Hello,

We sell radio toys under our own brand and want a small quadcopter for next year's range. It is for beginners aged 14 and up, who fly in the living room and on the lawn on calm days. It's a cheap product, so cost matters at every step. We expect to sell 100,000 a year.

It should hover for 6 minutes with its camera aboard, and lift 10 g in all, camera included. Ready to fly it may weigh 140 g at most. Our box leaves room for 350 x 350 mm and 85 mm of height. The pilot must tell front from rear in dim light. Our 2.4 GHz transmitter should reach it at 40 m.

Beginners hit walls, land hard and land upside down. The blades mustn't be the first thing to touch a wall, and the craft has to stand on damp grass with the camera clear of the ground. A broken propeller should be changed with a small screwdriver, and the battery without any tool. There must be a switch to turn it off.

It has to work with things that we already supply. Our USB charger takes a single 3.7 V lithium cell with a two-pole plug at 2 mm pitch. The camera looks ahead and records on a microSD card (15 x 11 x 1 mm), which must come out without opening anything.

The maker is a toy moulder with its own steel moulds. He wants moulds that open straight, with a slide only where there is no way round it. His line assembles by hand with screwdrivers. Soldering is done on separate benches, never inside a half-built toy.

Please send us a design that we can put to him.

Regards,
Product manager, radio toys

The designer's answer:

**What the flying asks for**

My tally is: hull mouldings 46 g, motors 14, holders, bushes and feet 10.5, rotors 12.5, guards 8.5, skids 4, electronics 6, cell 14, screws 6, camera 4. That makes about 125 g. I had planned for 108 g, so I size the drives for the higher figure. Six more grams of payload bring it to 131 g.

For hard landings I take eight times the weight on one point: 0.131 x 9.81 x 8 = 10 N.

**Decisions**

1. **Four large, slow propellers.** They measure 131 mm and stand on a 160 mm square, so neighbours pass 29 mm apart. At 6,100 rpm (102 turns a second) and an assumed thrust coefficient of 0.12, each lifts 0.12 x 1.2 x 102² x 0.131⁴ = 0.44 N, or 45 g. Four lift about 179 g, 1.4 times the fully loaded weight. Propellers of 55 mm would make a smaller toy, but ideal hover power rises as the diameter falls: 14.5 W x 131/55 = 35 W. Four fifths of a 1.85 Wh cell would then last under 3 minutes.

2. **A geared 7 x 20 mm coreless motor.** Hovering takes about 3.15 mN m a rotor at 5,000 rpm. The motor gives 0.65 mN m at 1.1 A. Driven directly, it could turn a propeller of only 131 x 0.65/3.15 = 27 mm, which would need over 100,000 rpm; the motor's no-load speed is 55,000. A 9-tooth pinion and a 64-tooth wheel give 7.1 to 1:
   - continuous: 0.65 x 7.1 x 0.85 = 3.9 mN m, against 3.3 when hovering at 131 g
   - peak: 0.74 x 7.1 x 0.85 = 4.5 mN m, which sets the top speed near 6,100 rpm

3. **One holder fixes each mesh.** Motor seat and shaft tube are one moulding, so the 10.95 mm centres don't depend on how the shells close. It is PA6 with 30% glass, because plain nylon swells in damp and would open the mesh. The motor stands tail up in a split sleeve. Four narrow lands, 0.1 mm tight, grip it, so the rest of the bore can have draft.

4. **A steel shaft in two bronze bushes.** The bushes are 2 x 4 x 3 mm, with their middles 13.4 mm apart. Lift pulls the wheel's hub against the lower bush; at rest the sleeve lies on the upper one. The gaps of 0.1 and 0.2 mm make 0.3 mm of end play. The shaft runs 4 mm up into the propeller's hub and so takes the bending when the craft lands on its back.

5. **Propellers driven by flats.** An acetal sleeve on the shaft carries two flats, 2.8 mm apart, and one screw from above only holds the propeller on. Two turn each way, so that their reaction torques cancel.

6. **A hollow X in two halves.** Four separate arms would need smaller moulds. But a 4 N push on a guard, 151 mm beyond a joint at the body, is 0.6 N m, or 50 N on screws 12 mm apart. Two ABS shells with 0.9 mm walls carry the arms through the middle and hide the wires. Both open straight, without slides.

7. **Guards only where walls are.** A full ring of 78 mm radius takes 490 mm of rod; an arc of 88 degrees takes 120 mm and covers the outer corner. The arc's inner edge stands about 11 mm outside the blade tips. Three spokes run low under the blades and then sweep up. They are oval, 2 mm wide and 5.3 mm deep at the root, because the push that matters bends them upward. At 3.8 mm deep they would clear the blades under 4 N and not much more; a hard landing's 10 N asks for 10 / 4 = 2.5 times the stiffness. That grows with the cube of the depth: (5.3 / 3.8)³ = 2.7. PP bends and comes back.

8. **Cell in the belly, board above it.** The 25 x 38 x 8 mm cell of 500 mAh lies between a latched door and a bridge that carries the board. A hatch in the top would put the board and its plugs in the cell's way. The plug pair is joined outside the bay and stowed in the hollow tail. A comb on the bridge takes the pull on the board's leads.

9. **Standing on grass.** Two PP skids hold the belly 43 mm up. The camera hangs 13.6 mm under the belly, which leaves 29 mm to the floor; skids 10 mm shorter would leave only 19 mm for the grass. Each gear is closed from below by a cover with a foot, which ends 26 mm over the floor.

10. **Power and stopping.** Full throttle draws about 5.3 A. The cell can give 25 x 0.5 = 12.5 A, its protection cuts off at 8 A, and the battery plug is rated at 9 A. The controller is to hold the current under 7 A and stop all rotors when one is caught for 0.2 s. The slide switch carries only 150 mA: it wakes the logic and feeds the camera. With it off, the motor gates fall.

11. **Lamps and aerial.** Orange lamps sit under the front arms and green ones under the rear. From steeply above the arms hide them, so each front lamp board has a second orange LED that faces up, under a 5 mm window in the upper shell. The window is frosted: through a clear one, about 11 mm above it, the LED would show only from straight overhead. The aerial is a quarter-wave wire, with 31 mm of length above the board.

**How the pieces are made**

- Shells, door, bridge, feet and camera case: moulded ABS. The shells take a direct sprue. The belly's gate is hidden by the camera, whose case has a recess for the scar.
- Propellers, guards, skids: moulded PP.
- Wheel and sleeve: moulded acetal. Pinion: PA6. Wheel and pinion take pin gates from three-plate moulds.
- Lenses: clear moulded PC. The two windows are of PC too, frosted by their etched mould.
- Only skid and foot have a slide: one for the skid's pads and pegs, one for the foot's windows.
- Shaft: cold headed, knurled, hardened and ground.
- Boards: FR4, populated and soldered on the bench.
- Bought: motors, bushes, cell, switch, connectors, camera module, card and 48 tapping screws.

**Cables**

A motor pair and a lamp pair run along each arm, pinched in notches of a cross rib. A fork grips the motor's pair again below its duct. All plug into the board. Switch and camera socket share a small board, joined to the main one by a four-wire link.

**Putting it together**

1. Press bushes, pinions and wheels; push in the motors, pass the shafts up from below and press on the sleeves.
2. Solder all leads on the bench and close the camera's case.
3. Into the lower shell go lenses, lamp boards, switch board, door, bridge, drives and control board. Plug in and lay the wires.
4. Press the two windows into the upper shell from inside, close it and screw it from below.
5. Fit feet, skids, camera, card, guards and propellers.
6. Join the battery plug, tuck it into the tail, lay in the cell and shut the door.

For service, one screw frees a propeller. Wheel and sleeve are pressed on for good, so a worn gear means a whole new drive.

**Against the brief**

- 350 x 350 x 85 mm: met, 318 x 318 x 83 mm.
- 140 g: met by the tally, about 125 g; to be weighed. It is 17 g over my plan, and that comes out of the climb.
- 10 g payload: to be tested. The thrust reserve of 1.4 rests on the assumed coefficient.
- 6 minutes with the camera: to be tested. 1.48 Wh / 14.5 W = 6.1 minutes; at full payload it is 6.1 x (125 / 131)^1.5 = 5.7. There is little to spare: 3 g more would leave 6.1 x (125 / 128)^1.5 = 5.9 minutes. The tally's 6 g of electronics is boards, connectors and switch alone; wires and chips must still be added. If they cost the 6 minutes, the bay must take a larger cell.
- 3.7 V cell and two-pole plug at 2 mm: met; the plug's fit in your charger is to be tested.
- 40 m reach: to be tested.
- Front from rear: met by colour from below and from the side. From steeply above, where the arms hide those lamps, it is met by the two orange windows, which only the front arms have. I assume an LED of 0.5 lm; 5% of its light reaches the window and half of that passes. Over 20 mm² that makes 0.5 x 0.05 x 0.5 / 0.00002 / 3.14 = 200 cd/m², about as bright as a computer screen.
- Camera clear of the ground: met on a flat floor, by 29 mm; on the lawn, grass longer than that touches it. A mown lawn is the test. If it fails, the camera must sit higher: the box has only 2 mm left for longer skids.
- Card, battery and propeller changes, and off switch: met. The card has a nail notch, latch and plug part by hand, a propeller has one screw, and the switch's lever stands 1.7 mm out of the belly.
- Walls first touch the guards: met for flat, upright walls. A chair leg or a wall's outer corner can still reach the blades between two guards. That stays open: the arcs must run further round. The arc lies a little lower than the blades, so it doesn't shield them from above. By estimate a hard landing on one guard, at 10 N, leaves the spokes clear, and not much more does: they bend as spokes 3.8 mm deep would at 10 / 2.7 = 3.7 N, and those stay clear up to about 4 N; to be tested. That is for a push on the arc's middle, shared by three spokes. Near its end one spoke takes most of it: this is still to be worked out, and the outer spokes deepened if they touch. The arc lies 70 mm out from the guard's pegs and its one screw 4.4 mm, so that screw is pulled with up to 10 x 70 / 4.4 = 160 N; its grip in the pod is to be tested. Under its head, 160 N on 3.7 mm² makes 43 MPa, over PP's yield of about 33, so it needs a 3.6 mm washer, which isn't in the model yet.
- Hard and upside-down landings: to be tested.
- Damp grass: the gears are covered, not sealed; to be tested.
- No soldering on the line: met, all leads are soldered on the bench.
- Straight moulds: missed by one slide of the two. The foot's only forms windows, which save about 0.13 g a foot; they must be closed, and the model still has them.
- 100,000 a year at low cost: not costed; parts, moulds and assembly time must be priced before release. The 48 screws are a large labour item.
- The caught-rotor stop depends on firmware that is still to be written; apart from the switch and the cell's 8 A cut-off, no second circuit stops the rotors. That need is missed: a caught motor can overheat well below 8 A, so each needs its own resettable fuse on the control board, its rating still to be worked out. It must carry the 1.25 A of full throttle and yet trip before a caught motor overheats; to be tested at full and at part throttle.

The model that follows still lacks the fuses, the washers under the guard screws and the longer guard arcs, and it still has the foot's windows. All four hold up its release.

design.py (build123d, millimetres) builds the pieces and their assembly, and ends with product, the parts list, where each made piece names the folder of its shop programs. Its other words: bodies: what moves as one, the first standing still; joins: how the copies of a body hold; joints: a tree, each at 0 in the pose drawn; after: joints that move first; holds_by: the pair that keeps a setting, or hand, or load; lifted: off the floor for this move; stops: copies that meet at the end of a range; couples: gears, screws, belts and cables; cables: drawn only; order: each copy with the way it comes from, and how far; show: about six seconds of the product at work; limbs: a latch, tab or flap that bends as part of its piece; yearly: how many are made in a year; spec: the ratings, loads, sizes and flows of such a product; aside: pushed off its place meanwhile; drives: what moves each axis; tools: tool points with their payload; balances: it walks, flies, swims or balances. Part 1 of 2:

FILE: design.py
"""X-5 toy quadcopter: an X shell in two halves, four geared rotors with guards, skids, lamps and a belly camera.

The nose points to +y. Heights count from the joint of the two shells. Along an arm, x runs outward and y across.
"""

import functools
import math

from build123d import *


# Layout
SPAN = 160  # between neighbouring rotors
ARM = SPAN / math.sqrt(2)  # centre to rotor
SPLIT = 54  # floor to the joint of the shells
# Each rotor: the heading of its arm, its sense from above (1 is anticlockwise), the heading of its blades
ROTORS = {"front right": (45, 1, 141), "front left": (135, -1, 43), "rear left": (225, 1, 114), "rear right": (315, -1, 3)}
WALL = 0.9  # of the shells
THICK = 1.1  # wall of cradle and motor holder
DRAFT = 1
PLAY = 0.1  # on each side, between mouldings that nest
FIT = 2 * PLAY  # of a peg in its hole
LEAD_IN = 0.3

# Skin
POD_R = 14
DECK = 7  # top of a pod
BELLY = 11  # depth of the body
KEEL = 8  # depth of the outer arms and pods
CROWN = 14  # top of the body round the dome
# Sections along one side of an arm: the rim's x, y and heading, then how far in and how high the flank rolls, above and below
SECTIONS = [
    (28.6, 28.6, -45, (10.5, CROWN), (9, BELLY)),
    (41, 18.7, -29, (8, 13.5), (6.5, BELLY)),
    (52, 14.2, -16, (6.5, 12.2), (5, BELLY)),
    (66, 11.5, -8, (5.2, 10.2), (4, KEEL)),
    (89, 9, 0, (4, 7.5), (3, KEEL)),
    (101, 11.2, 20, (3.6, DECK), (2.6, KEEL)),
    (ARM, POD_R, 0, (3.6, DECK), (2.4, KEEL)),
    (ARM + POD_R, 0, -90, (3.6, DECK), (2.4, KEEL)),
]
SHOULDER = {1: 0.92, -1: 1}  # how full the flank is: the upper one meets its deck in a soft crease
DOME_R, DOME_EDGE, DOME_TOP = 24.5, 15.2, 18.5
DOME_FLAT = 2  # radius of the flat for the gate
COLLAR_R, COLLAR_TOP = 26.6, 14.4  # ring round the dome
SCOOP = [(27.5, 9, 14.3), (31, 9, 11.2), (80, 2.5, 9)]  # trough along each arm: x, half width, height of its floor
SCOOP_SIDE = 4
GILL_AT, GILL_PITCH, GILL_W, GILL_L, GILL_FLOOR, GILL_SLANT = (52, 14.2), 2.7, 1.2, 3.8, 3.6, 16
SEAM_X, SEAM_W, SEAM_DEEP = 88, 0.7, 0.2  # groove across each neck
HOOD_R, HOOD_FACE = 5.8, 2.5  # cover over the motor's tail, cut open this far past the motor's axis
HOOD_VENT_W, HOOD_VENT_TOP = 1.6, 13.5  # an upright slot in each of its sides
HOOD_RIB_Y = 2.4  # two ribs under its top reach in this far and keep the motor down
DUCT_FOOT, DUCT_HEAD, DUCT_W = 89.5, 97.6, 4.2  # its tail, which covers the motor's leads

# Tapping screws: diameter, length, head diameter, head height
BODY_SCREW = (1.7, 6, 3.2, 1.4)
SHORT_SCREW, SMALL_SCREW, GUARD_SCREW, LONG_SCREW = ((1.4, length, 2.7, 1.15) for length in (4, 6, 10, 10))
BODY_PILOT, BODY_CLEAR, BODY_WELL, BODY_BOSS = 1.35, 1.9, 3.6, 3.6
SMALL_PILOT, SMALL_CLEAR, SMALL_WELL, SMALL_BOSS = 1.1, 1.6, 3.1, 3.2
PILOT_DEEP = 5.6
SEAT = 1  # plastic under a screw's head

# Inside the shells
POSTS_X, POST_MEET, POST_SOCKET = (35, 63), 3, 0.8  # screw posts along each arm, and where the upper bosses stand in them
NECK_X, NECK_Y = ARM - 17.1, 4.6  # the two screws that clamp a motor holder
RIB_X, RIB_TOP, WIRE_Y, WIRE_Z, NOTCH_W = 50.5, -0.5, 4.6, -2.5, 1  # cross rib, with a notch that pinches each pair of wires
FORK_X, FORK_W, FORK_Z = 89.6, 4.4, 1  # a fork pinches the motor's pair again, in line with the duct
TAB_L, TAB_HIGH, TAB_GAP, TAB_SECTIONS = 3, 1.5, 0.25, (0, 2, 4, 6)  # lips that locate the upper shell
VENT_X, VENT_PITCH, VENT_W, VENT_L = 55.6, 2.3, 1.1, 9
GEAR_ROOM_R, PINION_ROOM_R = 10.2, 2.6
TIP_X, TIP_R, TIP_LEAN = 12.4, 1.9, 0.2  # screw column at a pod's tip, from the rotor

# Gears
MODULE, PINION_TEETH, GEAR_TEETH, SHIFT, BACKLASH = 0.3, 9, 64, 0.3, 0.06
PRESSURE_ANGLE = 20
CENTRES = MODULE * (PINION_TEETH + GEAR_TEETH) / 2  # the backlash comes off the wheel's teeth
PINION_L, PINION_BORE = 3.5, 0.98
GEAR_Z, GEAR_HUB_L, GEAR_HUB_D, GEAR_BORE = -8.2, 3, 4.2, 2
GEAR_FACE, GEAR_WEB, GEAR_RIM_R = 2, 0.9, 8.2
GEAR_WINDOWS, GEAR_WINDOW_D, GEAR_WINDOW_AT = 6, 3.6, 5.3

# Coreless motor 7 x 20
MOTOR_D, MOTOR_L, MOTOR_SHAFT, MOTOR_SHAFT_OUT, MOTOR_NOSE = 7, 20, 1, 5, 2.5
MOTOR_KNURL, MOTOR_KNURL_L = 1.06, 3  # over the ribs that carry the pinion
MOTOR_Z = -3.7  # its front face, which looks down
MOTOR_TAG = (-1.6, 0.6)

# Motor holder, bushes, shaft and sleeve
HOLDER_PLATE = THICK
HOLDER_Z = MOTOR_Z - HOLDER_PLATE
GRIP, RELIEF, LAND = 0.1, 0.1, 0.5  # a seat's four lands are this tight, the bore between them this free, and each this wide
BUSH_GRIP = 0.04  # less in the tube, which has no slit
CAGE_ROOM, CAGE_L, CAGE_SLIT = MOTOR_D + RELIEF, 10.5, 2.4  # split sleeve that grips the motor
TUBE_D, TUBE_NECK, TUBE_TOP, TUBE_BORE = 6.8, 6.2, 11, 3.3
LEG_ANGLE, LEG_R, LEG_W, LEG_KEY_R = 60, 12.2, 3.2, 11.2  # two forked legs that rest on ledges in the pod
BUSH_BORE, BUSH_D, BUSH_L, BUSH_PROUD = 2, 4, 3, 0.3
SHAFT_D, SHAFT_HEAD_D, SHAFT_HEAD_L = 1.96, 3.2, 0.6
SHAFT_SEAT_D, SHAFT_TIP_D, SHAFT_TOP = 2.1, 1.8, 23  # both ends are knurled; the tip stands 4 inside the propeller's hub
SLEEVE_Z = TUBE_TOP + BUSH_PROUD + 0.2  # with the gap over the gear, 0.3 of end play
SLEEVE_D, SLEEVE_BORE, KEY_D, KEY_FLATS, KEY_L, KEY_PLAY = 4.6, 1.7, 3.6, 2.8, 7.6, 0.15  # two flats drive the propeller; its screw only holds it on

# Propeller
PROP_Z, HUB_D, HUB_L = 19, 5.6, 10
PROP_R, LEADING_Y = 65.5, -4.7
BLADE_KINK, BLADE_ROOT, BLADE_TIP_Y, BLADE_TAPER_X = (18.5, 14.2), 4, 5, 46
# Blade sections: x, the trailing edge's y, the drop of leading and trailing edge under the hub's top, camber, thickness
BLADE = [
    (0, 6.5, 1.8, 1.8, 0.7, 1.6), (9.5, 11, 1.2, 5.5, 1, 1.4), (19, 15.5, 0.9, 8.6, 1.2, 1.2), (28.5, 14, 0.9, 7.4, 1.1, 1.1),
    (38, 12, 0.9, 6, 0.9, 1), (47.5, 10.2, 1, 4.8, 0.7, 0.9), (57, 8.4, 1, 3.9, 0.6, 0.85), (66.5, 6.6, 1, 3.2, 0.5, 0.8),
]
BLADE_EDGE, BLADE_SPARE = 0.5, 1

# Guard
GUARD_R, GUARD_ARC, GUARD_Z = 78, 44, 23  # the arc runs this many degrees to each side
GUARD_ROD, GUARD_END = 2.8, 2  # it is thickest in the middle
HOOK_R, HOOK_TURN = 3, 95
SPOKE_W, SPOKE_ANGLE, SPOKE_KNEE, SPOKE_BEND, SPOKE_SAG = 2, 34, 10, 10, 2.4
SPOKE_DEEP = (5.3, 4.2, 2)  # oval, at root, knee and arc: a push of 10 N on the arc leaves it clear of the blades
SPOKE_WEB = (1.5, 2.3, 2.2)  # inward, down and across: fills the undercut between a spoke and the arc
GUARD_SEAT, GUARD_ROOT, GUARD_EYE, GUARD_BAR, GUARD_BAR_HIGH = 9, 5.6, 3.6, 2.2, 3
GUARD_PEG_AT, GUARD_PEG, GUARD_PEG_L = (8, 8), 1.5, 2.8

# Pod foot
FOOT_R, FOOT_DISH, FOOT_TAIL_W, FOOT_EAR_W = 11.5, 1.4, 7.2, 4.2
FOOT_PLATE = FOOT_DISH + WALL
FOOT_SCREWS_X = (-18.4, TIP_X - TIP_LEAN)
FOOT_L, FOOT_W, FOOT_TIP_W, FOOT_BLADE_R = 17.5, 14, 12.6, 10.4
FOOT_ROOT, FOOT_TIP = 2.6, 1.3  # how thick its blade is
FOOT_WINDOW, FOOT_WINDOWS_Z = (7, 4.6), (6.6, 13.2)

# Skid, from the belly's centre
SKID_D = 3.6
SKID_LEG, SKID_SCREW_X, SKID_PAD, SKID_PAD_W, SKID_PEG, SKID_PEG_L = (33, 33), 27.5, 1.4, 5, 2, 3
SKID_BLEND = (3.7, 5, 1.6)  # web from pad to leg: inward from the leg's axis, down, thick
SKID_DROP = SPLIT - BELLY - SKID_D / 2
SKID_WAY = [  # points of the front half, each with the rod's direction
    ((*SKID_LEG, -SKID_PAD / 2), (0, 0, -1)), ((33.6, 36.5, -12), (0.1, 0.45, -1)), ((35.3, 41.5, -24), (0.25, 0.1, -1)),
    ((40.3, 37.5, -SKID_DROP), (0.8, -1, 0)), ((44.5, 31.5, -25), (0.1, -0.6, 1)), ((40, 23, -19), (-0.75, -1, 0)), ((32, 0, -22), (0, -1, 0)),
]

# Lamps
LAMP_X = 77
LENS_L, LENS_W, LENS_DEEP, LENS_WALL = 14.4, 6.6, 3.4, 1.1
LAMP_BOARD = (17.4, 8.6, 0.8)
LAMP_CORNER, LAMP_PADS, LAMP_HOLE = 1.5, (3.2, 0.95), 0.7
LENS_FLANGE = (LAMP_BOARD[0] - FIT, LAMP_BOARD[1] - FIT)
LENS_Z = WALL - KEEL
LAMP_TOP = LENS_Z + LENS_WALL + LAMP_BOARD[2]
FENCE_RISE, FENCE_RIB_AT = 0.7, 5  # the fence leads lens and board in, and its crush ribs hold the board over the lens
LAMP_PIN_AT, LAMP_PIN_D = 7.2, 1.8  # pins of the upper shell that hold board and lens down
WINDOW_D, WINDOW_L, WINDOW_RIM = 5, 2.6, (7, 0.8)  # frosted window over each front lamp: its stem, and its rim's diameter and thickness
WINDOW_Z, WINDOW_HOLE = 6.5, 3  # where its rim meets the upper shell, and the depth of the hole from there

# Battery bay, door and cradle
FLOOR = WALL - BELLY
DOOR_THICK = 1.4
DOOR_TOP = DOOR_THICK - BELLY
CELL = (25, 38, 8)  # 802535 pouch cell with its taped end
CELL_Y, CELL_TAPE, CELL_ROOM, CELL_SWELL = -4, 4, 0.5, 0.6
BAY_W, BAY_REAR, DOOR_GAP = 28, -29.2, 0.2
HINGE_Y, KNUCKLE_R, HINGE_PIN, HINGE_PIN_L, HINGE_GAP = 18, 2.2, 2, 2.4, 0.5
HINGE_Z = KNUCKLE_R - BELLY
BAY_FRONT = HINGE_Y + KNUCKLE_R + HINGE_GAP
DOOR_RECESS = (10.4, 36, 0.45)  # two of them leave a rim and a middle rib
# The latch is a U spring that frees at 4 N, and is strained 1.5% at its stop
LATCH_W, LATCH_THICK, LATCH_Y, LATCH_R, LATCH_Z, LATCH_CATCH, LATCH_SWING = 12.4, 1.35, -26.3, 2.5, -3.6, 0.65, 7
LATCH_ROOT, LATCH_PIVOT = LATCH_Y - 0.2, LATCH_Z + LATCH_R - LATCH_THICK / 2  # where its free leg turns
LATCH_TAB, LATCH_LIP, LATCH_LIP_W = 3.5, 1.3, 7  # the tab ends in a lip for a fingertip, between the two barbs
LATCH_BARB_Z, LATCH_LEAN = FLOOR + 0.05, 0.12  # the barbs' seat, and the draft over the spring's height
LATCH_STOP_W = 2.4  # nib that ends the thumb's stroke, and the window in the spring through which it is moulded
FLANGE_Z, FLANGE_X = -6.2, 20.6
CRADLE_SCREW_AT, CRADLE_PAD, CRADLE_WINDOW = (18, 9.6), 2.6, (19, 14)
ROOF_Z = DOOR_TOP + PLAY + CELL[2] + CELL_SWELL
CELL_STOP_W, RAMP, RAMP_Z = 5.6, 3, (-4, -8.6)  # the cell's rear stop flares this far between these heights, and leads it home
CORD_GRIP_Y, CORD_GRIP_Z, CORD_GRIP_THICK, CORD_PINCH = -23.4, 8.4, 1.6, 0.3  # a comb that takes the pull on the battery's leads

# Control board and connectors
BOARD, BOARD_THICK, BOARD_CORNER, BOARD_Z, BOARD_HOLE_AT = 38, 1, 3, 3.2, 15.8  # the longest tails end 0.6 over the cradle
BOARD_TOP = BOARD_Z + BOARD_THICK
# Connectors: poles, pitch, the socket's length, width and height, the hole for a pin, the pin's tail, the plug's grip
MOTOR_PORT = (2, 2, 5.9, 4.5, 6, 0.75, 3.4, 2)  # JST PH
CAMERA_PORT = (3, 2, 7.9, 4.5, 6, 0.75, 3.4, 2)  # JST PH
LAMP_PORT = (2, 1.25, 4.25, 3.2, 4.2, 0.5, 2.3, 1.6)  # Molex PicoBlade
LINK_PORT = (4, 1.25, 6.75, 3.2, 4.2, 0.5, 2.3, 1.6)  # Molex PicoBlade
BATTERY_PORT = (2, 2, 5.9, 4.2, 10, 0, 0, 6)  # a free pair, each half crimped on its leads
PORT_WALL, PORT_FLOOR, PLUG_DEEP, PLUG_TIGHT = 0.5, 1, 5, 0.03
MOTOR_PORT_AT, LAMP_PORT_AT = (9.6, 15.6), (16.2, 9.8)  # on the board, for the front right arm
LINK_PORT_AT = (-16.4, 0)
BATTERY_PORT_AT = (-8, -33.4, 0.4)  # the socket's back, as the mated pair is stowed in the hollow tail
WIRE_HOLE, POWER_HOLE = 0.7, 1.2
BATTERY_PADS = [(-1.6, -16.8), (2.2, -16.8)]  # minus, plus
AERIAL_PAD = (-4, 16.8)
AERIAL_D, AERIAL_LEGS, AERIAL_BEND, AERIAL_TAIL = 0.6, (5, 14, 14), 2, 2
WIRE_D, POWER_WIRE_D, CAMERA_LEAD_D = 0.6, 1.3, 1.4
BOARD_SCREWS = [(BOARD_HOLE_AT, BOARD_HOLE_AT), (-BOARD_HOLE_AT, -BOARD_HOLE_AT)]  # the other two holes sit on pins

# Switch board, which carries the switch and the camera's socket face down on the belly; its x runs forward
SWITCH_BOARD, SWITCH_BOARD_CORNER, SWITCH_BOARD_AT = (31, 8.6, 0.8), 1.5, (-25.4, 3)
SWITCH_AT, CAMERA_PORT_AT, SWITCH_BOARD_SCREWS = (-10.3, -0.9), (5, -0.9), [(-3, -0.9), (13, -0.9)]
LINK_PADS = [(x, 3.1) for x in (-6, -4, -2, 0)]  # cell, switched, ground, trigger
SWITCH = (8.5, 3.7, 3.5)
SWITCH_LEVER, SWITCH_TRAVEL, SWITCH_PITCH, SWITCH_PIN_L, SWITCH_HOLE = (2, 1.5, 3), 2, 2.5, 3.2, 0.9

# Camera: a round nose of this radius and a straight tail
CAMERA_Y, CAMERA_R = 32, 11.5
CAMERA_TOP, CAMERA_BOTTOM = (5.6, 4), (8, 7)  # height and edge radius of each half
CAMERA_Z = -BELLY - CAMERA_TOP[0]
BARREL_D, BEZEL_D, BEZEL_Y = 6, 10.4, 11.8
CASE_SCREW_AT, CASE_BOSS, CASE_SEAT = (7.9, 2.6), 3.7, 2.6  # two screws close the case, in wells on its shoulders
# Its back and its inside
CAMERA_WALL, CAMERA_TAIL, CAMERA_EDGE = 1.1, 10.5, 2
MOUNT_SCREW_AT, SPIGOT_D, SPIGOT_L, SPIGOT_BOSS = (8.7, -5.5), 3.4, 1, 5.5  # two screws hang it on the belly, through spigots that locate its halves
MOUNT_PEG_AT, MOUNT_PEG, MOUNT_PEG_L = (4.4, -3.5), 2, 1.6  # two pegs find their holes in the belly first
CARD, CARD_RIDGE = (11, 15, 0.76), (1, 1.2)  # microSD card; thickness and length of the ridge that a nail catches
CARD_SLOT, NAIL_NOTCH = (11.5, 1.3), (8, 3.2)
CARD_HOLDER, MODULE_BACK, MODULE_BOARD, SENSOR = (11.8, 13.2, 1.4), -7.6, 0.8, (6.6, 3.6, 6.6)
BELLY_GATE_Y, GATE_RELIEF = BAY_FRONT + 4, (3.8, 0.3)  # the belly's gate scar, and the recess that clears it
CAMERA_LEAD_Y, CAMERA_LEAD_GRIP = -1.3, CAMERA_LEAD_D - 0.2  # the two halves pinch the lead
# The open door leans on the camera's rounded back edge
CAMERA_BACK = Vector(CAMERA_Y - CAMERA_TAIL + CAMERA_EDGE - HINGE_Y, HINGE_Z - CAMERA_Z + CAMERA_BOTTOM[0] - CAMERA_EDGE)
DOOR_OPEN = round(90 + math.degrees(math.atan2(CAMERA_BACK.X, CAMERA_BACK.Y) - math.asin((CAMERA_EDGE + KNUCKLE_R) / CAMERA_BACK.length)) + DRAFT / 2, 1)

UP = (Align.CENTER, Align.CENTER, Align.MIN)
DOWN = (Align.CENTER, Align.CENTER, Align.MAX)
SLOPE = math.tan(math.radians(DRAFT))
ARMS = [Rot(0, 0, heading) for heading, _, _ in ROTORS.values()]
PODS = [arm * Pos(ARM, 0) for arm in ARMS]
MOTOR_PORTS = [Rot(0, 0, 90 * k) * Pos(MOTOR_PORT_AT) for k in range(4)]
LAMP_PORTS = [Rot(0, 0, 90 * k) * Pos(LAMP_PORT_AT) * Rot(0, 0, -90) for k in range(4)]
LINK_PLACE = Pos(LINK_PORT_AT) * Rot(0, 0, 90)
FLIP = Rot(180, 0, 0)
SWITCH_BOARD_PLACE = Pos(*SWITCH_BOARD_AT, FLANGE_Z + SWITCH_BOARD[2]) * Rot(0, 0, 90) * FLIP
SWITCH_PLACE, CAMERA_SOCKET_PLACE = (SWITCH_BOARD_PLACE * Pos(*at, SWITCH_BOARD[2]) for at in (SWITCH_AT, CAMERA_PORT_AT))


def polar(radius, angle):
    return Vector(radius * math.cos(math.radians(angle)), radius * math.sin(math.radians(angle)))


def both(x, y, z=0):
    """A place and its mirror image across x."""
    return [(x, y, z), (x, -y, z)]


def abreast(x, y, z=0):
    """A place and its mirror image across y."""
    return [(x, y, z), (-x, y, z)]


def corners(x, y, z=0):
    return both(x, y, z) + both(-x, y, z)


def post(diameter, start, end, draft=DRAFT / 2, mode=Mode.ADD):
    """A drafted round along z that has this diameter at its free end."""
    root, rising = diameter / 2 + abs(end - start) * math.tan(math.radians(draft)), end > start
    with Locations((0, 0, min(start, end))):
        Cone(root if rising else diameter / 2, diameter / 2 if rising else root, abs(end - start), align=UP, mode=mode)


def bore(diameter, mouth, floor, mode=Mode.SUBTRACT, lead_in=LEAD_IN):
    """A straight hole along z with a lead-in at its mouth."""
    with Locations(Location((0, 0, mouth), (0 if floor > mouth else 180, 0, 0))):
        Cylinder(diameter / 2, abs(floor - mouth), align=UP, mode=mode)
        Cone(diameter / 2 + lead_in, diameter / 2, lead_in, align=UP, mode=mode)


def pilot(diameter, mouth, floor, mode=Mode.SUBTRACT):
    """A cored hole for a tapping screw, drafted, with its size at half depth."""
    post(diameter - abs(floor - mouth) * SLOPE * 0.6, mouth, floor, DRAFT * 0.6, mode)
    with Locations(Location((0, 0, mouth), (0 if floor > mouth else 180, 0, 0))):
        Cone(diameter / 2 + LEAD_IN, diameter / 2 - PLAY, LEAD_IN + PLAY, align=UP, mode=mode)


def notch(width, floor, top):
    """A slot for wires with a flared mouth, as an upright outline."""
    half = width / 2
    side = [(half, floor), (half, top - 2 * LEAD_IN), (half + LEAD_IN, top), (half + LEAD_IN, top + PLAY)]
    with BuildSketch() as outline:
        Polygon(*side, *[(-x, z) for x, z in side[::-1]], align=None)
    return outline.sketch


# ---------------------------------------------------------------- Skin


def rail(inward, height):
    """Cubic spans through one point of each section, level wherever two sections are equally high."""
    ways = [polar(1, heading) for _, _, heading, *_ in SECTIONS]
    normals = [Vector(way.Y, -way.X) for way in ways]
    points = [Vector(x, y, z) + normal * step for (x, y, *_), normal, step, z in zip(SECTIONS, normals, inward, height)]
    runs = [(b - a).length for a, b in zip(points, points[1:])]

    def rates(values):
        steps = [(b - a) / run for a, b, run in zip(values, values[1:], runs)]
        return [0, *(2 * p * q / (p + q) if p * q > 0 else 0 for p, q in zip(steps, steps[1:])), 0]

    ways = [way + normal * across + Vector(0, 0, up) for way, normal, across, up in zip(ways, normals, rates(inward), rates(height))]
    handles = [run / 3 / math.cos(math.radians(b[2] - a[2]) / 4) ** 2 for run, a, b in zip(runs, SECTIONS, SECTIONS[1:])]
    return [[points[k], points[k] + ways[k] * h, points[k + 1] - ways[k + 1] * h, points[k + 1]] for k, h in enumerate(handles)]


@functools.cache
def skin(side, inset=0):
    """The X lofted through SECTIONS, above (1) or below (-1) the joint; with an inset, the room inside it."""
    rolls = [row[3 if side > 0 else 4][0] - inset for row in SECTIONS]
    highs = [row[3 if side > 0 else 4][1] - inset for row in SECTIONS]
    rails = [
        rail([inset] * len(rolls), [0] * len(rolls)),
        rail([inset + high * SLOPE for high in highs], [side * high * 0.55 for high in highs]),
        rail([inset + roll * 0.4 for roll in rolls], [side * high * SHOULDER[side] for high in highs]),
        rail([inset + roll for roll in rolls], [side * high for high in highs]),
    ]
    other = lambda span: [Vector(p.X, -p.Y, p.Z) for p in span]
    faces, rim = [], []
    for net in zip(*rails):
        faces += [Face.make_bezier_surface(list(net)), Face.make_bezier_surface([other(span) for span in net])]
        rim += [Edge.make_bezier(*net[0]), Edge.make_bezier(*other(net[0]))]
        left, right = net[-1], other(net[-1])
        if math.isclose(left[0].Z, left[-1].Z):
            ends = [Edge.make_line(left[k], right[k]) for k in (0, -1) if left[k].Y > 0.01]
            faces.append(Face(Wire([Edge.make_bezier(*left), Edge.make_bezier(*right), *ends])))
        else:
            faces.append(Face.make_bezier_surface([left, right]))
    middle = Face(Wire.make_polygon([(arm * Pos(rails[-1][0][0])).position for arm in ARMS]))
    joint = Face(Wire([arm * edge for arm in ARMS for edge in rim]))
    return Solid(Shell([middle, joint, *(arm * face for arm in ARMS for face in faces)]))


def scoop(inset):
    with BuildPart() as trough:
        for x, half, floor in SCOOP:
            low = floor - inset * 1.1
            with BuildSketch(Plane.YZ.offset(x - inset / 2)):
                with BuildLine():
                    Bezier((-half, low + SCOOP_SIDE), (0, low - SCOOP_SIDE), (half, low + SCOOP_SIDE), weights=[1, 1, 1])
                    Polyline((half, low + SCOOP_SIDE), (half, DOME_TOP + 2), (-half, DOME_TOP + 2), (-half, low + SCOOP_SIDE))
                make_face()
        loft(ruled=True)
    return trough.part


def dome(inset):
    """The dome; the outer one stands in its collar."""
    radius, edge, top, base = DOME_R - inset, DOME_EDGE - inset * 0.7, DOME_TOP - inset, CROWN - 3
    with BuildPart() as cap:
        with BuildSketch(Plane.XZ):
            with BuildLine():
                rise = top - edge
                RadiusArc((DOME_FLAT, top), (radius - 0.7, edge), ((radius - 0.7) ** 2 - DOME_FLAT**2 + rise**2) / (2 * rise))
                collar = [] if inset else [(COLLAR_R - 0.5, COLLAR_TOP), (COLLAR_R + 1, base)]
                Polyline((radius - 0.7, edge), (radius, COLLAR_TOP - inset / 2), *(collar or [(radius + 0.5, base)]), (0, base), (0, top), (DOME_FLAT, top))
            make_face()
        revolve(axis=Axis.Z)
    return cap.part


def hood(inset, closed=True):
    """The cover over a motor, with the duct for its leads; without its face it is the room that the motor stands in."""
    x, top, base = ARM - CENTRES, DOME_TOP - inset, DECK - 2
    with BuildPart() as cover:
        with Locations((x, 0)):
            post(2 * (HOOD_R - inset) - 0.4, base, top, DRAFT)
        fillet(cover.edges().sort_by(Axis.Z)[-1], 1.3 - inset)
        for z, start, half in ((base, DUCT_FOOT - 1 + inset * 1.2, DUCT_W / 2 + 0.3), (top - 0.1, DUCT_HEAD + inset * 0.6, DUCT_W / 2)):
            with BuildSketch(Plane.XY.offset(z)):
                with Locations((x, 0)):
                    Rectangle(x - start, 2 * (half - inset), align=(Align.MAX, Align.CENTER))
        loft(ruled=True)
        if closed:
            split(bisect_by=Plane((x + HOOD_FACE, 0, DOME_TOP), z_dir=(1, 0, SLOPE)), keep=Keep.BOTTOM)
    return cover.part


@functools.cache
def upper_body(inset=0):
    """The upper shell as a solid, with dome, scoops and hoods."""
    with BuildPart() as body:
        add(skin(1, inset))
        add([arm * scoop(inset) for arm in ARMS], mode=Mode.SUBTRACT)
        add([dome(inset), *(arm * hood(inset, closed=inset < WALL) for arm in ARMS)])
    return body.part


# ---------------------------------------------------------------- Shells


@functools.cache
def upper_openings():
    """Gills, and the holes of one pod for shaft tube and guard."""
    rim = SECTIONS[2][2]
    with BuildPart() as holes:
        for side in (1, -1):
            with BuildSketch(Plane.XY.offset(GILL_FLOOR)):
                places = [Vector(GILL_AT) + polar(GILL_PITCH * k, rim) for k in (-1, 0, 1)]
                with Locations(*[(p.X, side * p.Y) for p in places]):
                    SlotOverall(2 * GILL_L, GILL_W, rotation=side * (90 + rim + GILL_SLANT))
            extrude(amount=CROWN, taper=-DRAFT)
        with Locations((ARM, 0)):
            post(TUBE_NECK + FIT, DECK + 1, DECK - 2)
            with Locations((TIP_X, 0)):
                pilot(SMALL_PILOT, GUARD_SEAT, GUARD_SEAT - PILOT_DEEP, Mode.ADD)
            with Locations(*both(*GUARD_PEG_AT)):
                bore(GUARD_PEG + FIT, GUARD_SEAT, GUARD_SEAT - PILOT_DEEP + 1, Mode.ADD)
    return holes.part


def hood_vents():
    """The two slots of one hood; they are open downward, so that the core forms them."""
    with BuildPart() as vents:
        with BuildSketch(Plane.XZ) as slot:
            with Locations((ARM - CENTRES, HOOD_VENT_TOP)):
                Trapezoid(HOOD_VENT_W + 2 * DECK * SLOPE, HOOD_VENT_TOP - DECK + 1.5, 90 - DRAFT, align=(Align.CENTER, Align.MAX))
            fillet(slot.vertices().group_by(Axis.Y)[-1], HOOD_VENT_W * 0.4)
        extrude(amount=HOOD_R + 1, both=True)
        add(hood(0), mode=Mode.INTERSECT)
    return vents.part


def hood_ribs():
    """They stand just over the rim of the motor's can."""
    foot = MOTOR_Z + MOTOR_L + PLAY
    with BuildPart() as ribs:
        with Locations(*both(ARM - CENTRES, (HOOD_RIB_Y + HOOD_R - WALL) / 2, foot)):
            Box(WALL, HOOD_R - WALL - HOOD_RIB_Y, DOME_TOP - WALL / 2 - foot, align=UP)
    return ribs.part


def upper_bosses():
    """What hangs inside one arm of the upper shell: screw bosses, and two pins over the lamp."""
    with BuildPart() as bosses:
        with Locations(*[(x, 0) for x in POSTS_X]):
            post(BODY_BOSS, CROWN, POST_MEET)
            pilot(BODY_PILOT, POST_MEET, POST_MEET + PILOT_DEEP)
        with Locations(*both(NECK_X, NECK_Y)):
            post(SMALL_BOSS, CROWN, MOTOR_Z)
            pilot(SMALL_PILOT, MOTOR_Z, MOTOR_Z + PILOT_DEEP)
        with Locations((LAMP_X - LAMP_PIN_AT, 0), (LAMP_X + LAMP_PIN_AT, 0)):
            post(LAMP_PIN_D, CROWN, LAMP_TOP)
    return bosses.part


def make_upper_shell():
    with BuildPart() as seam:
        with Locations((SEAM_X, 0, 1)):
            Box(SEAM_W, 2 * POD_R, DECK + 1, align=UP)
        add(ARMS[0].inverse() * skin(1, SEAM_DEEP), mode=Mode.SUBTRACT)
    with BuildPart() as seats:  # three raised seats for a guard
        with Locations((ARM + TIP_X, 0)):
            post(2 * TIP_R - 0.2, 0, GUARD_SEAT, DRAFT * 0.7)
        with Locations(*both(ARM + GUARD_PEG_AT[0], GUARD_PEG_AT[1])):
            post(GUARD_EYE - 0.2, 2, GUARD_SEAT, DRAFT)
    with BuildPart() as inside:
        add(upper_bosses())
        with BuildPart(mode=Mode.INTERSECT):
            add(ARMS[0].inverse() * upper_body(WALL / 2))
            Box(2 * ARM, 2 * POD_R, KEEL, align=DOWN)
        add(hood_ribs())
    with BuildPart() as window_ring:  # carries the window over a front lamp
        with Locations((LAMP_X, 0)):
            post(WINDOW_RIM[0], CROWN, WINDOW_Z)
        add(ARMS[0].inverse() * upper_body(WALL / 2), mode=Mode.INTERSECT)
    vents = hood_vents()
    with BuildPart() as shell:
        add(upper_body())
        add([arm * seats.part for arm in ARMS])
        add(upper_body(WALL), mode=Mode.SUBTRACT)
        add([arm * inside.part for arm in ARMS])
        add([arm * window_ring.part for arm in ARMS[:2]])
        add([arm * Pos(LAMP_X, 0, WINDOW_Z + WINDOW_HOLE) * FLIP * seat(WINDOW_D, WINDOW_HOLE, GRIP) for arm in ARMS[:2]], mode=Mode.SUBTRACT)
        add([arm * cut for arm in ARMS for cut in (upper_openings(), seam.part, vents)], mode=Mode.SUBTRACT)
    return shell.part


def lamp_fence():
    """Round lens and lamp board, with a flared mouth and six crush ribs."""
    length, width = LAMP_BOARD[:2]
    with BuildPart() as fence:
        with BuildSketch(Plane.XY.offset(LAMP_TOP + FENCE_RISE)):
            RectangleRounded(length + 2 * (PLAY + WALL), width + 2 * (PLAY + WALL), LAMP_CORNER + WALL)
            RectangleRounded(length + 2 * PLAY, width + 2 * PLAY, LAMP_CORNER, mode=Mode.SUBTRACT)
        extrude(amount=-KEEL / 2)
        chamfer(fence.faces().sort_by(Axis.Z)[-1].inner_wires()[0].edges(), LEAD_IN)
        with Locations(*corners(FENCE_RIB_AT, (width + WALL - GRIP) / 2, LAMP_TOP), *abreast((length + WALL - GRIP) / 2, 0, LAMP_TOP)):
            Cylinder(WALL / 2, KEEL / 2 - FENCE_RISE, align=DOWN)
            Cone(WALL / 2, WALL / 2 - FIT, LEAD_IN, align=UP)
    return fence.part


def lower_arm_fittings():
    """What stands inside one arm of the lower shell."""
    with BuildPart() as fittings:
        with Locations(*[(x, 0) for x in POSTS_X]):
            post(BODY_WELL + 2 * WALL - 0.1, -BELLY, POST_MEET + POST_SOCKET)
            bore(BODY_BOSS + FIT, POST_MEET + POST_SOCKET, POST_MEET)
        with BuildSketch(Plane.XZ):
            with Locations((RIB_X, RIB_TOP)):
                Trapezoid(WALL, BELLY, 90 - DRAFT / 2, align=(Align.CENTER, Align.MAX))
        extrude(amount=1.5 * POD_R, both=True)
        with BuildSketch(Plane.XY.offset(-KEEL)):
            with Locations((FORK_X, 0)):
                Rectangle(WALL + 2 * KEEL * SLOPE, FORK_W)
        extrude(amount=KEEL + FORK_Z + RIB_TOP - WIRE_Z, taper=DRAFT * 0.6)
        for x, y, z in (*both(RIB_X, WIRE_Y, WIRE_Z), (FORK_X, 0, FORK_Z)):
            extrude(Plane.YZ.offset(x) * Pos(y, z) * notch(NOTCH_W, -WIRE_D, RIB_TOP - WIRE_Z), amount=1, both=True, mode=Mode.SUBTRACT)
        add(Pos(LAMP_X, 0) * lamp_fence())
        with BuildSketch(Plane.XY.offset(-KEEL)):  # bench and ledges for the motor holder
            with Locations((NECK_X, 0)):
                SlotCenterToCenter(2 * NECK_Y, SMALL_WELL + 2 * WALL, rotation=90)
            with Locations((ARM, 0)), PolarLocations(GEAR_ROOM_R + 0.2, 2, -LEG_ANGLE, 4 * LEG_ANGLE):
                Rectangle(5, LEG_W, align=(Align.MIN, Align.CENTER))
        extrude(amount=KEEL + HOLDER_Z, taper=DRAFT)
        with Locations((ARM + FOOT_SCREWS_X[0], 0)):
            post(SMALL_BOSS, -KEEL, MOTOR_Z)
        with Locations((ARM, 0, HOLDER_Z)), PolarLocations(LEG_KEY_R, 2, -LEG_ANGLE, 4 * LEG_ANGLE):
            Box(4, WALL, 2 * HOLDER_PLATE, align=(Align.MIN, Align.CENTER, Align.MIN))
        for root in tab_places():
            with BuildSketch(Plane(root).offset(-BELLY)):
                Rectangle(TAB_L + 2 * BELLY * SLOPE, 2 * (2 * WALL + TAB_GAP + BELLY * SLOPE))
            extrude(amount=BELLY, taper=DRAFT)
    return fittings.part


def tab_places():
    """Places on the rim of one arm, each with y pointing inward."""
    rows = [SECTIONS[k] for k in TAB_SECTIONS]
    return [Location((x, y), heading + 180) for x, y, heading, *_ in rows] + [Location((x, -y), -heading) for x, y, heading, *_ in rows[1:]]


def lower_middle_fittings():
    """What stands on the belly: bosses for cradle, switch board, skids and camera, and the door's bearings."""
    with BuildPart() as fittings:
        base = FLOOR - WALL / 2
        with Locations(*corners(*CRADLE_SCREW_AT), *[tuple((SWITCH_BOARD_PLACE * Pos(at)).position)[:2] for at in SWITCH_BOARD_SCREWS]):
            post(SMALL_BOSS, base, FLANGE_Z)
            bore(SMALL_PILOT, FLANGE_Z, base)
        with Locations(*corners(SKID_SCREW_X, SKID_LEG[1])):
            post(BODY_BOSS, base, PILOT_DEEP - BELLY)
        with Locations(*corners(*SKID_LEG)):
            post(SKID_PEG + FIT + 2 * WALL, base, SKID_PEG_L - BELLY)
        with Locations((0, CAMERA_Y)), Locations(*abreast(*MOUNT_SCREW_AT)):
            post(SMALL_BOSS, base, PILOT_DEEP - 1 - BELLY)
        with BuildSketch(Plane.XY.offset(base)):
            with Locations(*[(side * (BAY_W + HINGE_PIN_L) / 2, HINGE_Y) for side in (1, -1)]):
                Rectangle(HINGE_PIN_L, HINGE_PIN + 2 * (PLAY + WALL))
            with Locations(*corners(BOARD_HOLE_AT, BOARD_HOLE_AT)):  # ribs under the posts that carry the board
                Rectangle(SMALL_BOSS, WALL)
        extrude(amount=FLANGE_Z - base)
        with BuildSketch(Plane.YZ):
            with Locations((HINGE_Y, HINGE_Z + HINGE_PIN)):
                SlotCenterToCenter(2 * HINGE_PIN, HINGE_PIN + 2 * PLAY, rotation=90)
        extrude(amount=BAY_W / 2 + HINGE_PIN_L + 1, both=True, mode=Mode.SUBTRACT)
    return fittings.part


@functools.cache
def lower_openings():
    """All that is sunk into the lower shell from outside."""
    with BuildPart() as arm:
        with Locations(*[(x, 0) for x in POSTS_X]):
            post(BODY_WELL, -BELLY - 1, POST_MEET - SEAT)
            post(BODY_CLEAR, POST_MEET - SEAT, POST_MEET, 0.01)
        with Locations(*both(NECK_X, NECK_Y)):
            post(SMALL_WELL, -BELLY, HOLDER_Z - SEAT)
            post(SMALL_CLEAR, HOLDER_Z - SEAT, HOLDER_Z, 0.01)
        with Locations(*[(ARM + x, 0) for x in FOOT_SCREWS_X]):
            pilot(SMALL_PILOT, -KEEL, PILOT_DEEP - KEEL, Mode.ADD)
        with BuildSketch(Plane.XY.offset(-BELLY - 1)):
            with Locations((ARM, 0)):
                Circle(GEAR_ROOM_R)
            with Locations((ARM - CENTRES, 0)):
                Circle(PINION_ROOM_R)
            with Locations((LAMP_X, 0)):
                SlotOverall(LENS_L + 2 * PLAY, LENS_W + 2 * PLAY)
            with Locations((VENT_X, 0)), GridLocations(VENT_PITCH, 1, 3, 1):
                SlotOverall(VENT_L, VENT_W, rotation=90)
        extrude(amount=BELLY + 1 + LENS_Z + 0.1)
    with BuildPart() as holes:
        add([turn * arm.part for turn in ARMS])
        with Locations(*corners(SKID_SCREW_X, SKID_LEG[1])):
            pilot(BODY_PILOT, -BELLY, PILOT_DEEP - BELLY, Mode.ADD)
        with Locations(*corners(*SKID_LEG)):
            bore(SKID_PEG + FIT, -BELLY, SKID_PEG_L - BELLY, Mode.ADD)
        with Locations((0, CAMERA_Y)), Locations(*abreast(*MOUNT_SCREW_AT)):
            bore(SMALL_PILOT, -BELLY, PILOT_DEEP - 1 - BELLY, Mode.ADD)
        with Locations((0, CAMERA_Y)), Locations(*abreast(*MOUNT_PEG_AT)):
            bore(MOUNT_PEG + FIT, -BELLY, FLOOR, Mode.ADD)
        with BuildSketch(Plane.XY.offset(-BELLY - 1)):
            with Locations((0, BAY_REAR)):
                RectangleRounded(BAY_W, BAY_FRONT - BAY_REAR, 0.5, align=(Align.CENTER, Align.MIN))
                RectangleRounded(LATCH_LIP_W + 2 * FIT, 2 * LATCH_LIP, LEAD_IN)
            with Locations(tuple(SWITCH_PLACE.position)[:2]):
                Rectangle(SWITCH_LEVER[1] + 1, SWITCH_LEVER[0] + SWITCH_TRAVEL + 1)
            with Locations(tuple(CAMERA_SOCKET_PLACE.position)[:2]):
                Rectangle(CAMERA_PORT[3] + 2 * FIT, CAMERA_PORT[2] + 2 * FIT)
        extrude(amount=WALL + 1)
    return holes.part


def make_lower_shell():
    with BuildPart() as inside:
        add(lower_arm_fittings())
        with BuildPart(mode=Mode.INTERSECT):
            add(ARMS[0].inverse() * skin(-1, WALL / 2))
            Box(2 * ARM, 2 * POD_R, KEEL, align=UP)
        for root in tab_places():
            with BuildSketch(Plane(root * Plane.YZ.location)):
                outer = WALL + TAB_GAP
                Polygon((outer, 0), (outer + WALL, 0), (outer + WALL, TAB_HIGH), (outer + LEAD_IN, TAB_HIGH), (outer, TAB_HIGH - 2 * LEAD_IN), align=None)
            extrude(amount=TAB_L / 2, both=True)
        for x, z in ((ARM + TIP_X, 0), (ARM + TIP_X - TIP_LEAN, -KEEL)):
            with BuildSketch(Plane.XY.offset(z)):
                with Locations((x, 0)):
                    Circle(TIP_R)
        loft()
    with BuildPart() as shell:
        add(skin(-1))
        add(skin(-1, WALL), mode=Mode.SUBTRACT)
        add([lower_middle_fittings(), *(arm * inside.part for arm in ARMS)])
        add(lower_openings(), mode=Mode.SUBTRACT)
    return shell.part


# ---------------------------------------------------------------- Rotor


def blade_section(row, hand, below=None):
    """A cambered section, a little wider than the blade; with below, all that lies under its camber line down to that height."""
    x, trailing, nose_drop, tail_drop, camber, thick = row
    nose, tail = Vector(x, LEADING_Y - BLADE_SPARE - 0.8, HUB_L - nose_drop), Vector(x, trailing, HUB_L - tail_drop)
    if hand < 0:
        nose, tail = Vector(-x, -tail.Y, tail.Z), Vector(-x, -nose.Y, nose.Z)
    lift = lambda z: Vector(0, 0, z)
    curve = lambda edge, middle: Edge.make_bezier(nose + lift(edge), (nose + tail) / 2 + lift(2 * (camber + middle) - edge), tail + lift(edge))
    if below is None:
        upper, lower = curve(BLADE_EDGE / 2, thick / 2), curve(-BLADE_EDGE / 2, -thick / 2)
    else:
        upper, lower = curve(0, 0), Edge.make_line((nose.X, nose.Y, below), (tail.X, tail.Y, below))
    return Wire([upper, Edge.make_line(upper @ 1, lower @ 1), lower, Edge.make_line(lower @ 0, upper @ 0)])


def blade_sheet(below=None):
    """Both blades as one twisted sheet."""
    return Solid.make_loft([blade_section(row, -1, below) for row in BLADE[:0:-1]] + [blade_section(row, 1, below) for row in BLADE])


def key_section(play=0):
    with BuildSketch() as section:
        Circle((KEY_D + play) / 2)
        Rectangle(KEY_FLATS + play, 2 * KEY_D, mode=Mode.INTERSECT)
    return section.sketch


def make_clockwise_propeller():
    with BuildSketch() as plan:
        with BuildLine() as half:
            Line((-BLADE_ROOT, LEADING_Y), (BLADE_TAPER_X, LEADING_Y))
            Bezier((BLADE_TAPER_X, LEADING_Y), (PROP_R - 3, LEADING_Y), (PROP_R, LEADING_Y + 2), (PROP_R, BLADE_TIP_Y - 3))
            FilletPolyline((PROP_R, BLADE_TIP_Y - 3), (PROP_R, BLADE_TIP_Y), BLADE_KINK, (BLADE_ROOT, -LEADING_Y), radius=[2, 6])
            add(half.line.rotate(Axis.Z, 180))
        make_face()
    with BuildPart() as propeller:
        extrude(plan.sketch, amount=HUB_L + 1)
        add(blade_sheet(), mode=Mode.INTERSECT)
        post(HUB_D, HUB_L - 1.2, 0, DRAFT / 2)
        post(HUB_D, HUB_L - 1.4, HUB_L, DRAFT)
        extrude(key_section(KEY_PLAY), amount=KEY_L, mode=Mode.SUBTRACT)
        bore(KEY_D + KEY_PLAY, 0, SHAFT_TOP - PROP_Z + FIT)
        post(SMALL_WELL, HUB_L + 1, KEY_L + SEAT, mode=Mode.SUBTRACT)
        Hole(SMALL_CLEAR / 2)
    return propeller.part


def make_anticlockwise_propeller():
    with BuildPart() as propeller:
        add(make_clockwise_propeller())
        mirror(about=Plane.XZ, mode=Mode.REPLACE)
    return propeller.part


def make_propeller_sleeve():
    """Round where the shaft stands in it, with the two flats above."""
    collar, round_top = PROP_Z - SLEEVE_Z - PLAY, SHAFT_TOP - SLEEVE_Z
    top = PROP_Z - SLEEVE_Z + KEY_L
    with BuildPart() as sleeve:
        post(SLEEVE_D, collar, 0)
        Cylinder(KEY_D / 2, round_top, align=UP)
        fillet(sleeve.edges().filter_by_position(Axis.Z, collar - PLAY, collar + PLAY).filter_by(GeomType.CIRCLE).sort_by(SortBy.RADIUS)[0], LEAD_IN)
        extrude(Pos(0, 0, round_top) * key_section(), amount=top - round_top)
        chamfer(sleeve.faces().sort_by(Axis.Z)[-1].edges(), LEAD_IN)
        bore(SLEEVE_BORE, 0, round_top)
        bore(SMALL_PILOT, top, round_top, lead_in=0.2)
    return sleeve.part


def shaft_profile(journal=SHAFT_D):
    """Radius and height of the shaft from its head to its tip; z = 0 under the gear."""
    head, seat, tip = SHAFT_HEAD_D / 2, SHAFT_SEAT_D / 2, SHAFT_TIP_D / 2
    step, top = SLEEVE_Z - GEAR_Z, SHAFT_TOP - GEAR_Z
    return [(0, -SHAFT_HEAD_L), (head - 0.2, -SHAFT_HEAD_L), (head, 0.2 - SHAFT_HEAD_L), (head, 0), (seat, 0), (seat, GEAR_HUB_L - 0.2),
            (journal / 2, GEAR_HUB_L), (journal / 2, step), (tip, step + LEAD_IN), (tip, top - LEAD_IN), (tip - 0.2, top), (0, top)]


def make_rotor_shaft():
    with BuildPart() as shaft:
        with BuildSketch(Plane.XZ):
            Polygon(*shaft_profile(), align=None)
        revolve(axis=Axis.Z)
    return shaft.part


def gear_outline(teeth, shift, thinning):
    """Involute teeth, each flank as one arc; the first tooth points along +x."""
    pressure, pitch = math.radians(PRESSURE_ANGLE), MODULE * teeth / 2
    base, tip, root = pitch * math.cos(pressure), pitch + MODULE * (1 + shift), pitch - MODULE * (1.25 - shift)
    involute = lambda angle: math.tan(angle) - angle
    at_pitch = (MODULE * (math.pi / 2 + 2 * shift * math.tan(pressure)) - thinning) / (2 * pitch)
    half = lambda r: math.degrees(at_pitch + involute(pressure) - involute(math.acos(min(base / r, 1))))
    start = max(base, root)
    with BuildSketch() as outline:
        with BuildLine():
            for middle in (360 * k / teeth for k in range(teeth)):
                for side in (-1, 1):
                    ThreePointArc(*[polar(r, middle + side * half(r)) for r in (start, (start + tip) / 2, tip)])
                    if root < base:
                        Line(*[polar(r, middle + side * half(r)) for r in (root, base)])
                CenterArc((0, 0), tip, middle - half(tip), 2 * half(tip))
                CenterArc((0, 0), root, middle + half(root), 360 / teeth - 2 * half(root))
        make_face()
    return outline.sketch


def make_main_gear():
    with BuildPart() as gear:
        extrude(gear_outline(GEAR_TEETH, -SHIFT, BACKLASH), amount=GEAR_FACE)
        post(2 * GEAR_RIM_R, GEAR_FACE, GEAR_WEB, DRAFT, Mode.SUBTRACT)
        post(GEAR_HUB_D, 0, GEAR_HUB_L, DRAFT)
        with PolarLocations(GEAR_WINDOW_AT, GEAR_WINDOWS):
            Hole(GEAR_WINDOW_D / 2)
        bore(GEAR_BORE, 0, GEAR_HUB_L, lead_in=0.2)
    return gear.part


def make_pinion():
    with BuildPart() as pinion:
        extrude(gear_outline(PINION_TEETH, SHIFT, 0), amount=PINION_L)
        bore(PINION_BORE, PINION_L, 0, lead_in=0.2)
    return pinion.part


def seat(diameter, depth, grip):
    """The room for a round part, open to +z: a drafted bore with four straight lands that crush."""
    with BuildPart() as room:
        post(diameter + RELIEF, depth, 0)
        with BuildSketch():
            with PolarLocations(0, 2, 45, 180):
                Rectangle(2 * diameter, LAND + depth * SLOPE)
        extrude(amount=depth, taper=DRAFT / 2, mode=Mode.SUBTRACT)
        bore(diameter - grip, depth, 0, Mode.ADD)
    return room.part


def make_motor_holder():
    """Of glass-filled nylon, which keeps the gears' centres and its grip when warm and damp. Its origin lies on the rotor's axis, under the plate."""
    ear, shoulder, top = NECK_X - ARM, DECK - WALL - PLAY - HOLDER_Z, TUBE_TOP - HOLDER_Z
    cage_top = HOLDER_PLATE + CAGE_L
    with BuildPart() as motor_seat:
        add(Pos(0, 0, HOLDER_PLATE) * seat(MOTOR_D, CAGE_L, GRIP))
        with BuildSketch(Plane.YZ):
            with Locations((0, HOLDER_PLATE + 2)):
                Trapezoid(CAGE_SLIT, CAGE_L, 90 + DRAFT, align=(Align.CENTER, Align.MIN))
        extrude(amount=-MOTOR_D)
        Cylinder(PINION_ROOM_R - 0.3, HOLDER_PLATE, align=UP)
    with BuildPart() as holder:
        with BuildSketch():
            Circle(TUBE_D / 2 + 1)
            SlotCenterPoint((-CENTRES / 2, 0), (0, 0), TUBE_D)
            with Locations((-CENTRES, 0)):
                Circle(CAGE_ROOM / 2 + THICK + 0.3)
            for x, y, _ in both(ear, NECK_Y):
                SlotCenterPoint(((x - CENTRES) / 2, y / 2), (x, y), SMALL_BOSS + 0.4)
            with PolarLocations(0, 2, -LEG_ANGLE, 4 * LEG_ANGLE):
                Rectangle(LEG_R, LEG_W, align=(Align.MIN, Align.CENTER))
            with PolarLocations(LEG_KEY_R - PLAY, 2, -LEG_ANGLE, 4 * LEG_ANGLE):
                Rectangle(2, WALL + 2 * PLAY, align=(Align.MIN, Align.CENTER), mode=Mode.SUBTRACT)
        extrude(amount=HOLDER_PLATE)
        post(TUBE_D, HOLDER_PLATE, shoulder)
        post(TUBE_NECK - 0.1, shoulder, top, DRAFT * 0.6)
        chamfer(holder.edges().sort_by(Axis.Z)[-1], LEAD_IN)
        with Locations((-CENTRES, 0)):
            post(CAGE_ROOM + 2 * THICK, HOLDER_PLATE, cage_top)
        chamfer(holder.edges().filter_by_position(Axis.Z, cage_top - PLAY, cage_top + PLAY).filter_by(GeomType.CIRCLE).sort_by(Axis.X)[0], LEAD_IN)
        for angle, reach, end in ((180, CENTRES - 3, CENTRES - 3), (LEG_ANGLE, LEG_KEY_R - 1, 2.5), (-LEG_ANGLE, LEG_KEY_R - 1, 2.5)):  # web and two gussets
            for z, length, width in ((HOLDER_PLATE, reach, THICK + 0.2), (shoulder - 2, end, THICK)):
                with BuildSketch(Plane.XY.offset(z).rotated((0, 0, angle))):
                    Rectangle(length, width, align=(Align.MIN, Align.CENTER))
            loft(ruled=True)
        with Locations((-CENTRES, 0)):
            add(motor_seat.part, mode=Mode.SUBTRACT)
        sunk = BUSH_L - BUSH_PROUD
        with Locations((0, 0, top - sunk), Location((0, 0, sunk), (180, 0, 0))):
            add(seat(BUSH_D, sunk, BUSH_GRIP), mode=Mode.SUBTRACT)
        post(TUBE_BORE, 0, top, mode=Mode.SUBTRACT)
        with Locations(*both(ear, NECK_Y)):
            Hole(SMALL_CLEAR / 2)
    return holder.part


# ---------------------------------------------------------------- Guard, foot, skid


def spoke_way(start, end):
    """Out from the root, a little downhill, then up to the arc."""
    root = GUARD_ROOT / 2
    knee = end + (start - end).normalized() * SPOKE_KNEE
    with BuildLine() as way:
        FilletPolyline(start + (0, 0, root), knee + (0, 0, root - SPOKE_SAG), end + (0, 0, GUARD_Z - GUARD_SEAT), radius=SPOKE_BEND)
    return way.wire()


def rod(way, diameter):
    with BuildPart() as swept:
        with BuildSketch(Plane(way @ 0, z_dir=way % 0)):
            Circle(diameter / 2)
        sweep(path=way)
    return swept.part


def spoke(way):
    """As wide all along, and deepest at its root."""
    across = (way % 0).cross(Vector(0, 0, 1))
    with BuildPart() as swept:
        for at, deep in zip((0, 1 - 2 * SPOKE_KNEE / way.length, 1), SPOKE_DEEP):
            with BuildSketch(Plane(way @ at, x_dir=across.cross(way % at), z_dir=way % at)):
                Ellipse(deep / 2, SPOKE_W / 2)
        sweep(path=way, multisection=True)
    return swept.part

def make_guard():
    """Its origin lies on the rotor's axis, level with its seats."""
    eyes = [Vector(GUARD_PEG_AT[0], -GUARD_PEG_AT[1]), Vector(TIP_X, 0), Vector(GUARD_PEG_AT)]
    with BuildLine(Plane.XY.offset(GUARD_Z - GUARD_SEAT)):
        arc = CenterArc((0, 0), GUARD_R, -GUARD_ARC, 2 * GUARD_ARC)
        hooks = [JernArc(arc @ 1, arc % 1, HOOK_R, HOOK_TURN), JernArc(arc @ 0, -(arc % 0), HOOK_R, -HOOK_TURN)]
    with BuildPart() as guard:
        for at, diameter in ((0, GUARD_END), (0.5, GUARD_ROD), (1, GUARD_END)):
            with BuildSketch(Plane(arc @ at, x_dir=(0, 0, 1), z_dir=arc % at)):
                Circle(diameter / 2)
        sweep(path=arc, multisection=True)
        add([rod(hook, GUARD_END) for hook in hooks])
        fillet([edge for face in guard.faces().filter_by(GeomType.PLANE) for edge in face.edges()], GUARD_END * 0.4)
        for eye, angle in zip(eyes, (-SPOKE_ANGLE, 0, SPOKE_ANGLE)):
            add(spoke(spoke_way(eye, polar(GUARD_R, angle))))
            with BuildSketch(Plane.XZ.rotated((0, 0, angle))):
                with Locations((GUARD_R, GUARD_Z - GUARD_SEAT)):
                    Polygon((0, 0), (-SPOKE_WEB[0], 0), (-SPOKE_WEB[0], -SPOKE_WEB[1]), align=None)
            extrude(amount=SPOKE_WEB[2] / 2, both=True)
        with BuildSketch():
            for eye in eyes[::2]:
                SlotCenterPoint((eye + eyes[1]) / 2, eye, GUARD_BAR)
        extrude(amount=GUARD_BAR_HIGH)
        with Locations(*eyes):
            Cylinder(GUARD_EYE / 2, GUARD_ROOT, align=UP)
        with Locations(*eyes[::2]):
            post(GUARD_PEG - 0.05, 0, -GUARD_PEG_L)
        chamfer(guard.edges().group_by(Axis.Z)[0], LEAD_IN)
        with Locations(eyes[1]):
            Hole(SMALL_CLEAR / 2)
    return guard.part


def foot_windows():
    with BuildSketch(Plane.YZ) as windows:
        with Locations(*[(0, -z) for z in FOOT_WINDOWS_Z]):
            RectangleRounded(*FOOT_WINDOW, 1.2)
    return windows.sketch


def make_pod_foot():
    """Gear cover and foot in one. Its origin lies on the rotor's axis, in the face that meets the pod."""
    screws, tip = [(x, 0) for x in FOOT_SCREWS_X], FOOT_PLATE + FOOT_L
    with BuildPart() as blade:
        with BuildSketch(Plane.XZ):
            lean = (FOOT_ROOT - FOOT_TIP) / 2
            Polygon((FOOT_BLADE_R - FOOT_ROOT, -FOOT_PLATE), (FOOT_BLADE_R - FOOT_ROOT + lean, -tip), (FOOT_BLADE_R - lean, -tip), (FOOT_BLADE_R, -FOOT_PLATE), align=None)
        revolve(axis=Axis.Z)
        with BuildSketch(Plane.YZ) as side:
            Polygon((FOOT_W / 2, 0), (-FOOT_W / 2, 0), (-FOOT_TIP_W / 2, -tip), (FOOT_TIP_W / 2, -tip), align=None)
            fillet(side.vertices().group_by(Axis.Y)[0], 3.5)
        extrude(amount=FOOT_R, mode=Mode.INTERSECT)
        extrude(foot_windows(), amount=FOOT_R, mode=Mode.SUBTRACT)
    with BuildPart() as foot:
        with BuildSketch():
            Circle(FOOT_R)
            SlotCenterPoint((-CENTRES / 2, 0), (0, 0), FOOT_TAIL_W)
            SlotCenterPoint(((screws[0][0] + screws[1][0]) / 2, 0), screws[1], FOOT_EAR_W)
        extrude(amount=-FOOT_PLATE)
        fillet(foot.faces().sort_by(Axis.Z)[0].edges(), 0.6)
        with BuildSketch():
            Circle(GEAR_ROOM_R + 0.2)
            with Locations((-CENTRES, 0)):
                Circle(PINION_ROOM_R)
        extrude(amount=-FOOT_DISH, mode=Mode.SUBTRACT)
        add(blade.part)
        with Locations(*screws):
            Hole(SMALL_CLEAR / 2)
    return foot.part


def skid_way():
    rear = [((x, -y, z), (-i, j, -k)) for (x, y, z), (i, j, k) in SKID_WAY[-2::-1]]
    points, ways = zip(*SKID_WAY, *rear)
    return Edge.make_spline(list(points), [Vector(way).normalized() for way in ways], scale=False)


def make_skid():
    """The right one, from the belly's centre; turned half round it is the left one."""
    with BuildPart() as skid:
        with BuildSketch():
            with Locations(*both((SKID_LEG[0] + SKID_SCREW_X) / 2, SKID_LEG[1])):
                SlotCenterToCenter(SKID_LEG[0] - SKID_SCREW_X, SKID_PAD_W)
        extrude(amount=-2 * SKID_PAD)
        split(bisect_by=Plane((SKID_SCREW_X, 0, -SKID_PAD), z_dir=(SLOPE * 0.6, 0, 1)))
        add(rod(skid_way(), SKID_D))
        inward, down, thick = SKID_BLEND
        for x, y, _ in both(*SKID_LEG):
            with BuildSketch(Plane.XZ.offset(-y)):
                with BuildLine():
                    flare = Bezier((x - inward, -SKID_PAD), (x - SKID_D / 2 - 0.3, -SKID_PAD - 1), (x - SKID_D / 6, -SKID_PAD - down))
                    Polyline(flare @ 1, (x, -SKID_PAD - down), (x, -SKID_PAD / 2), (x - inward, -SKID_PAD / 2), flare @ 0)
                make_face()
            extrude(amount=thick / 2, both=True)
        with Locations(*both(*SKID_LEG)):
            Cylinder(SKID_PEG / 2, SKID_PEG_L - 0.2, align=UP)
        chamfer(skid.edges().group_by(Axis.Z)[-1], LEAD_IN)
        with Locations(*both(SKID_SCREW_X, SKID_LEG[1])):
            Hole(BODY_CLEAR / 2, 2 * SKID_PAD)
    return skid.part


# ---------------------------------------------------------------- Lamps, battery bay, camera


def make_lens():
    """Its origin lies under the middle of its flange."""
    with BuildPart() as hollow:
        with BuildSketch(Plane.XY.offset(LENS_WALL)):
            SlotOverall(LENS_L - 2 * LENS_WALL, LENS_W - 2 * LENS_WALL)
        extrude(amount=-LENS_DEEP)
        fillet(hollow.edges().group_by(Axis.Z)[0], LENS_W / 2 - LENS_WALL - 0.6)
    with BuildPart() as lens:
        with BuildSketch():
            SlotOverall(LENS_L, LENS_W)
        extrude(amount=-LENS_DEEP)
        fillet(lens.edges().group_by(Axis.Z)[0], LENS_W / 2 - 0.6)
        with BuildSketch():
            RectangleRounded(*LENS_FLANGE, LAMP_CORNER)
        extrude(amount=LENS_WALL)
        add(hollow.part, mode=Mode.SUBTRACT)
    return lens.part
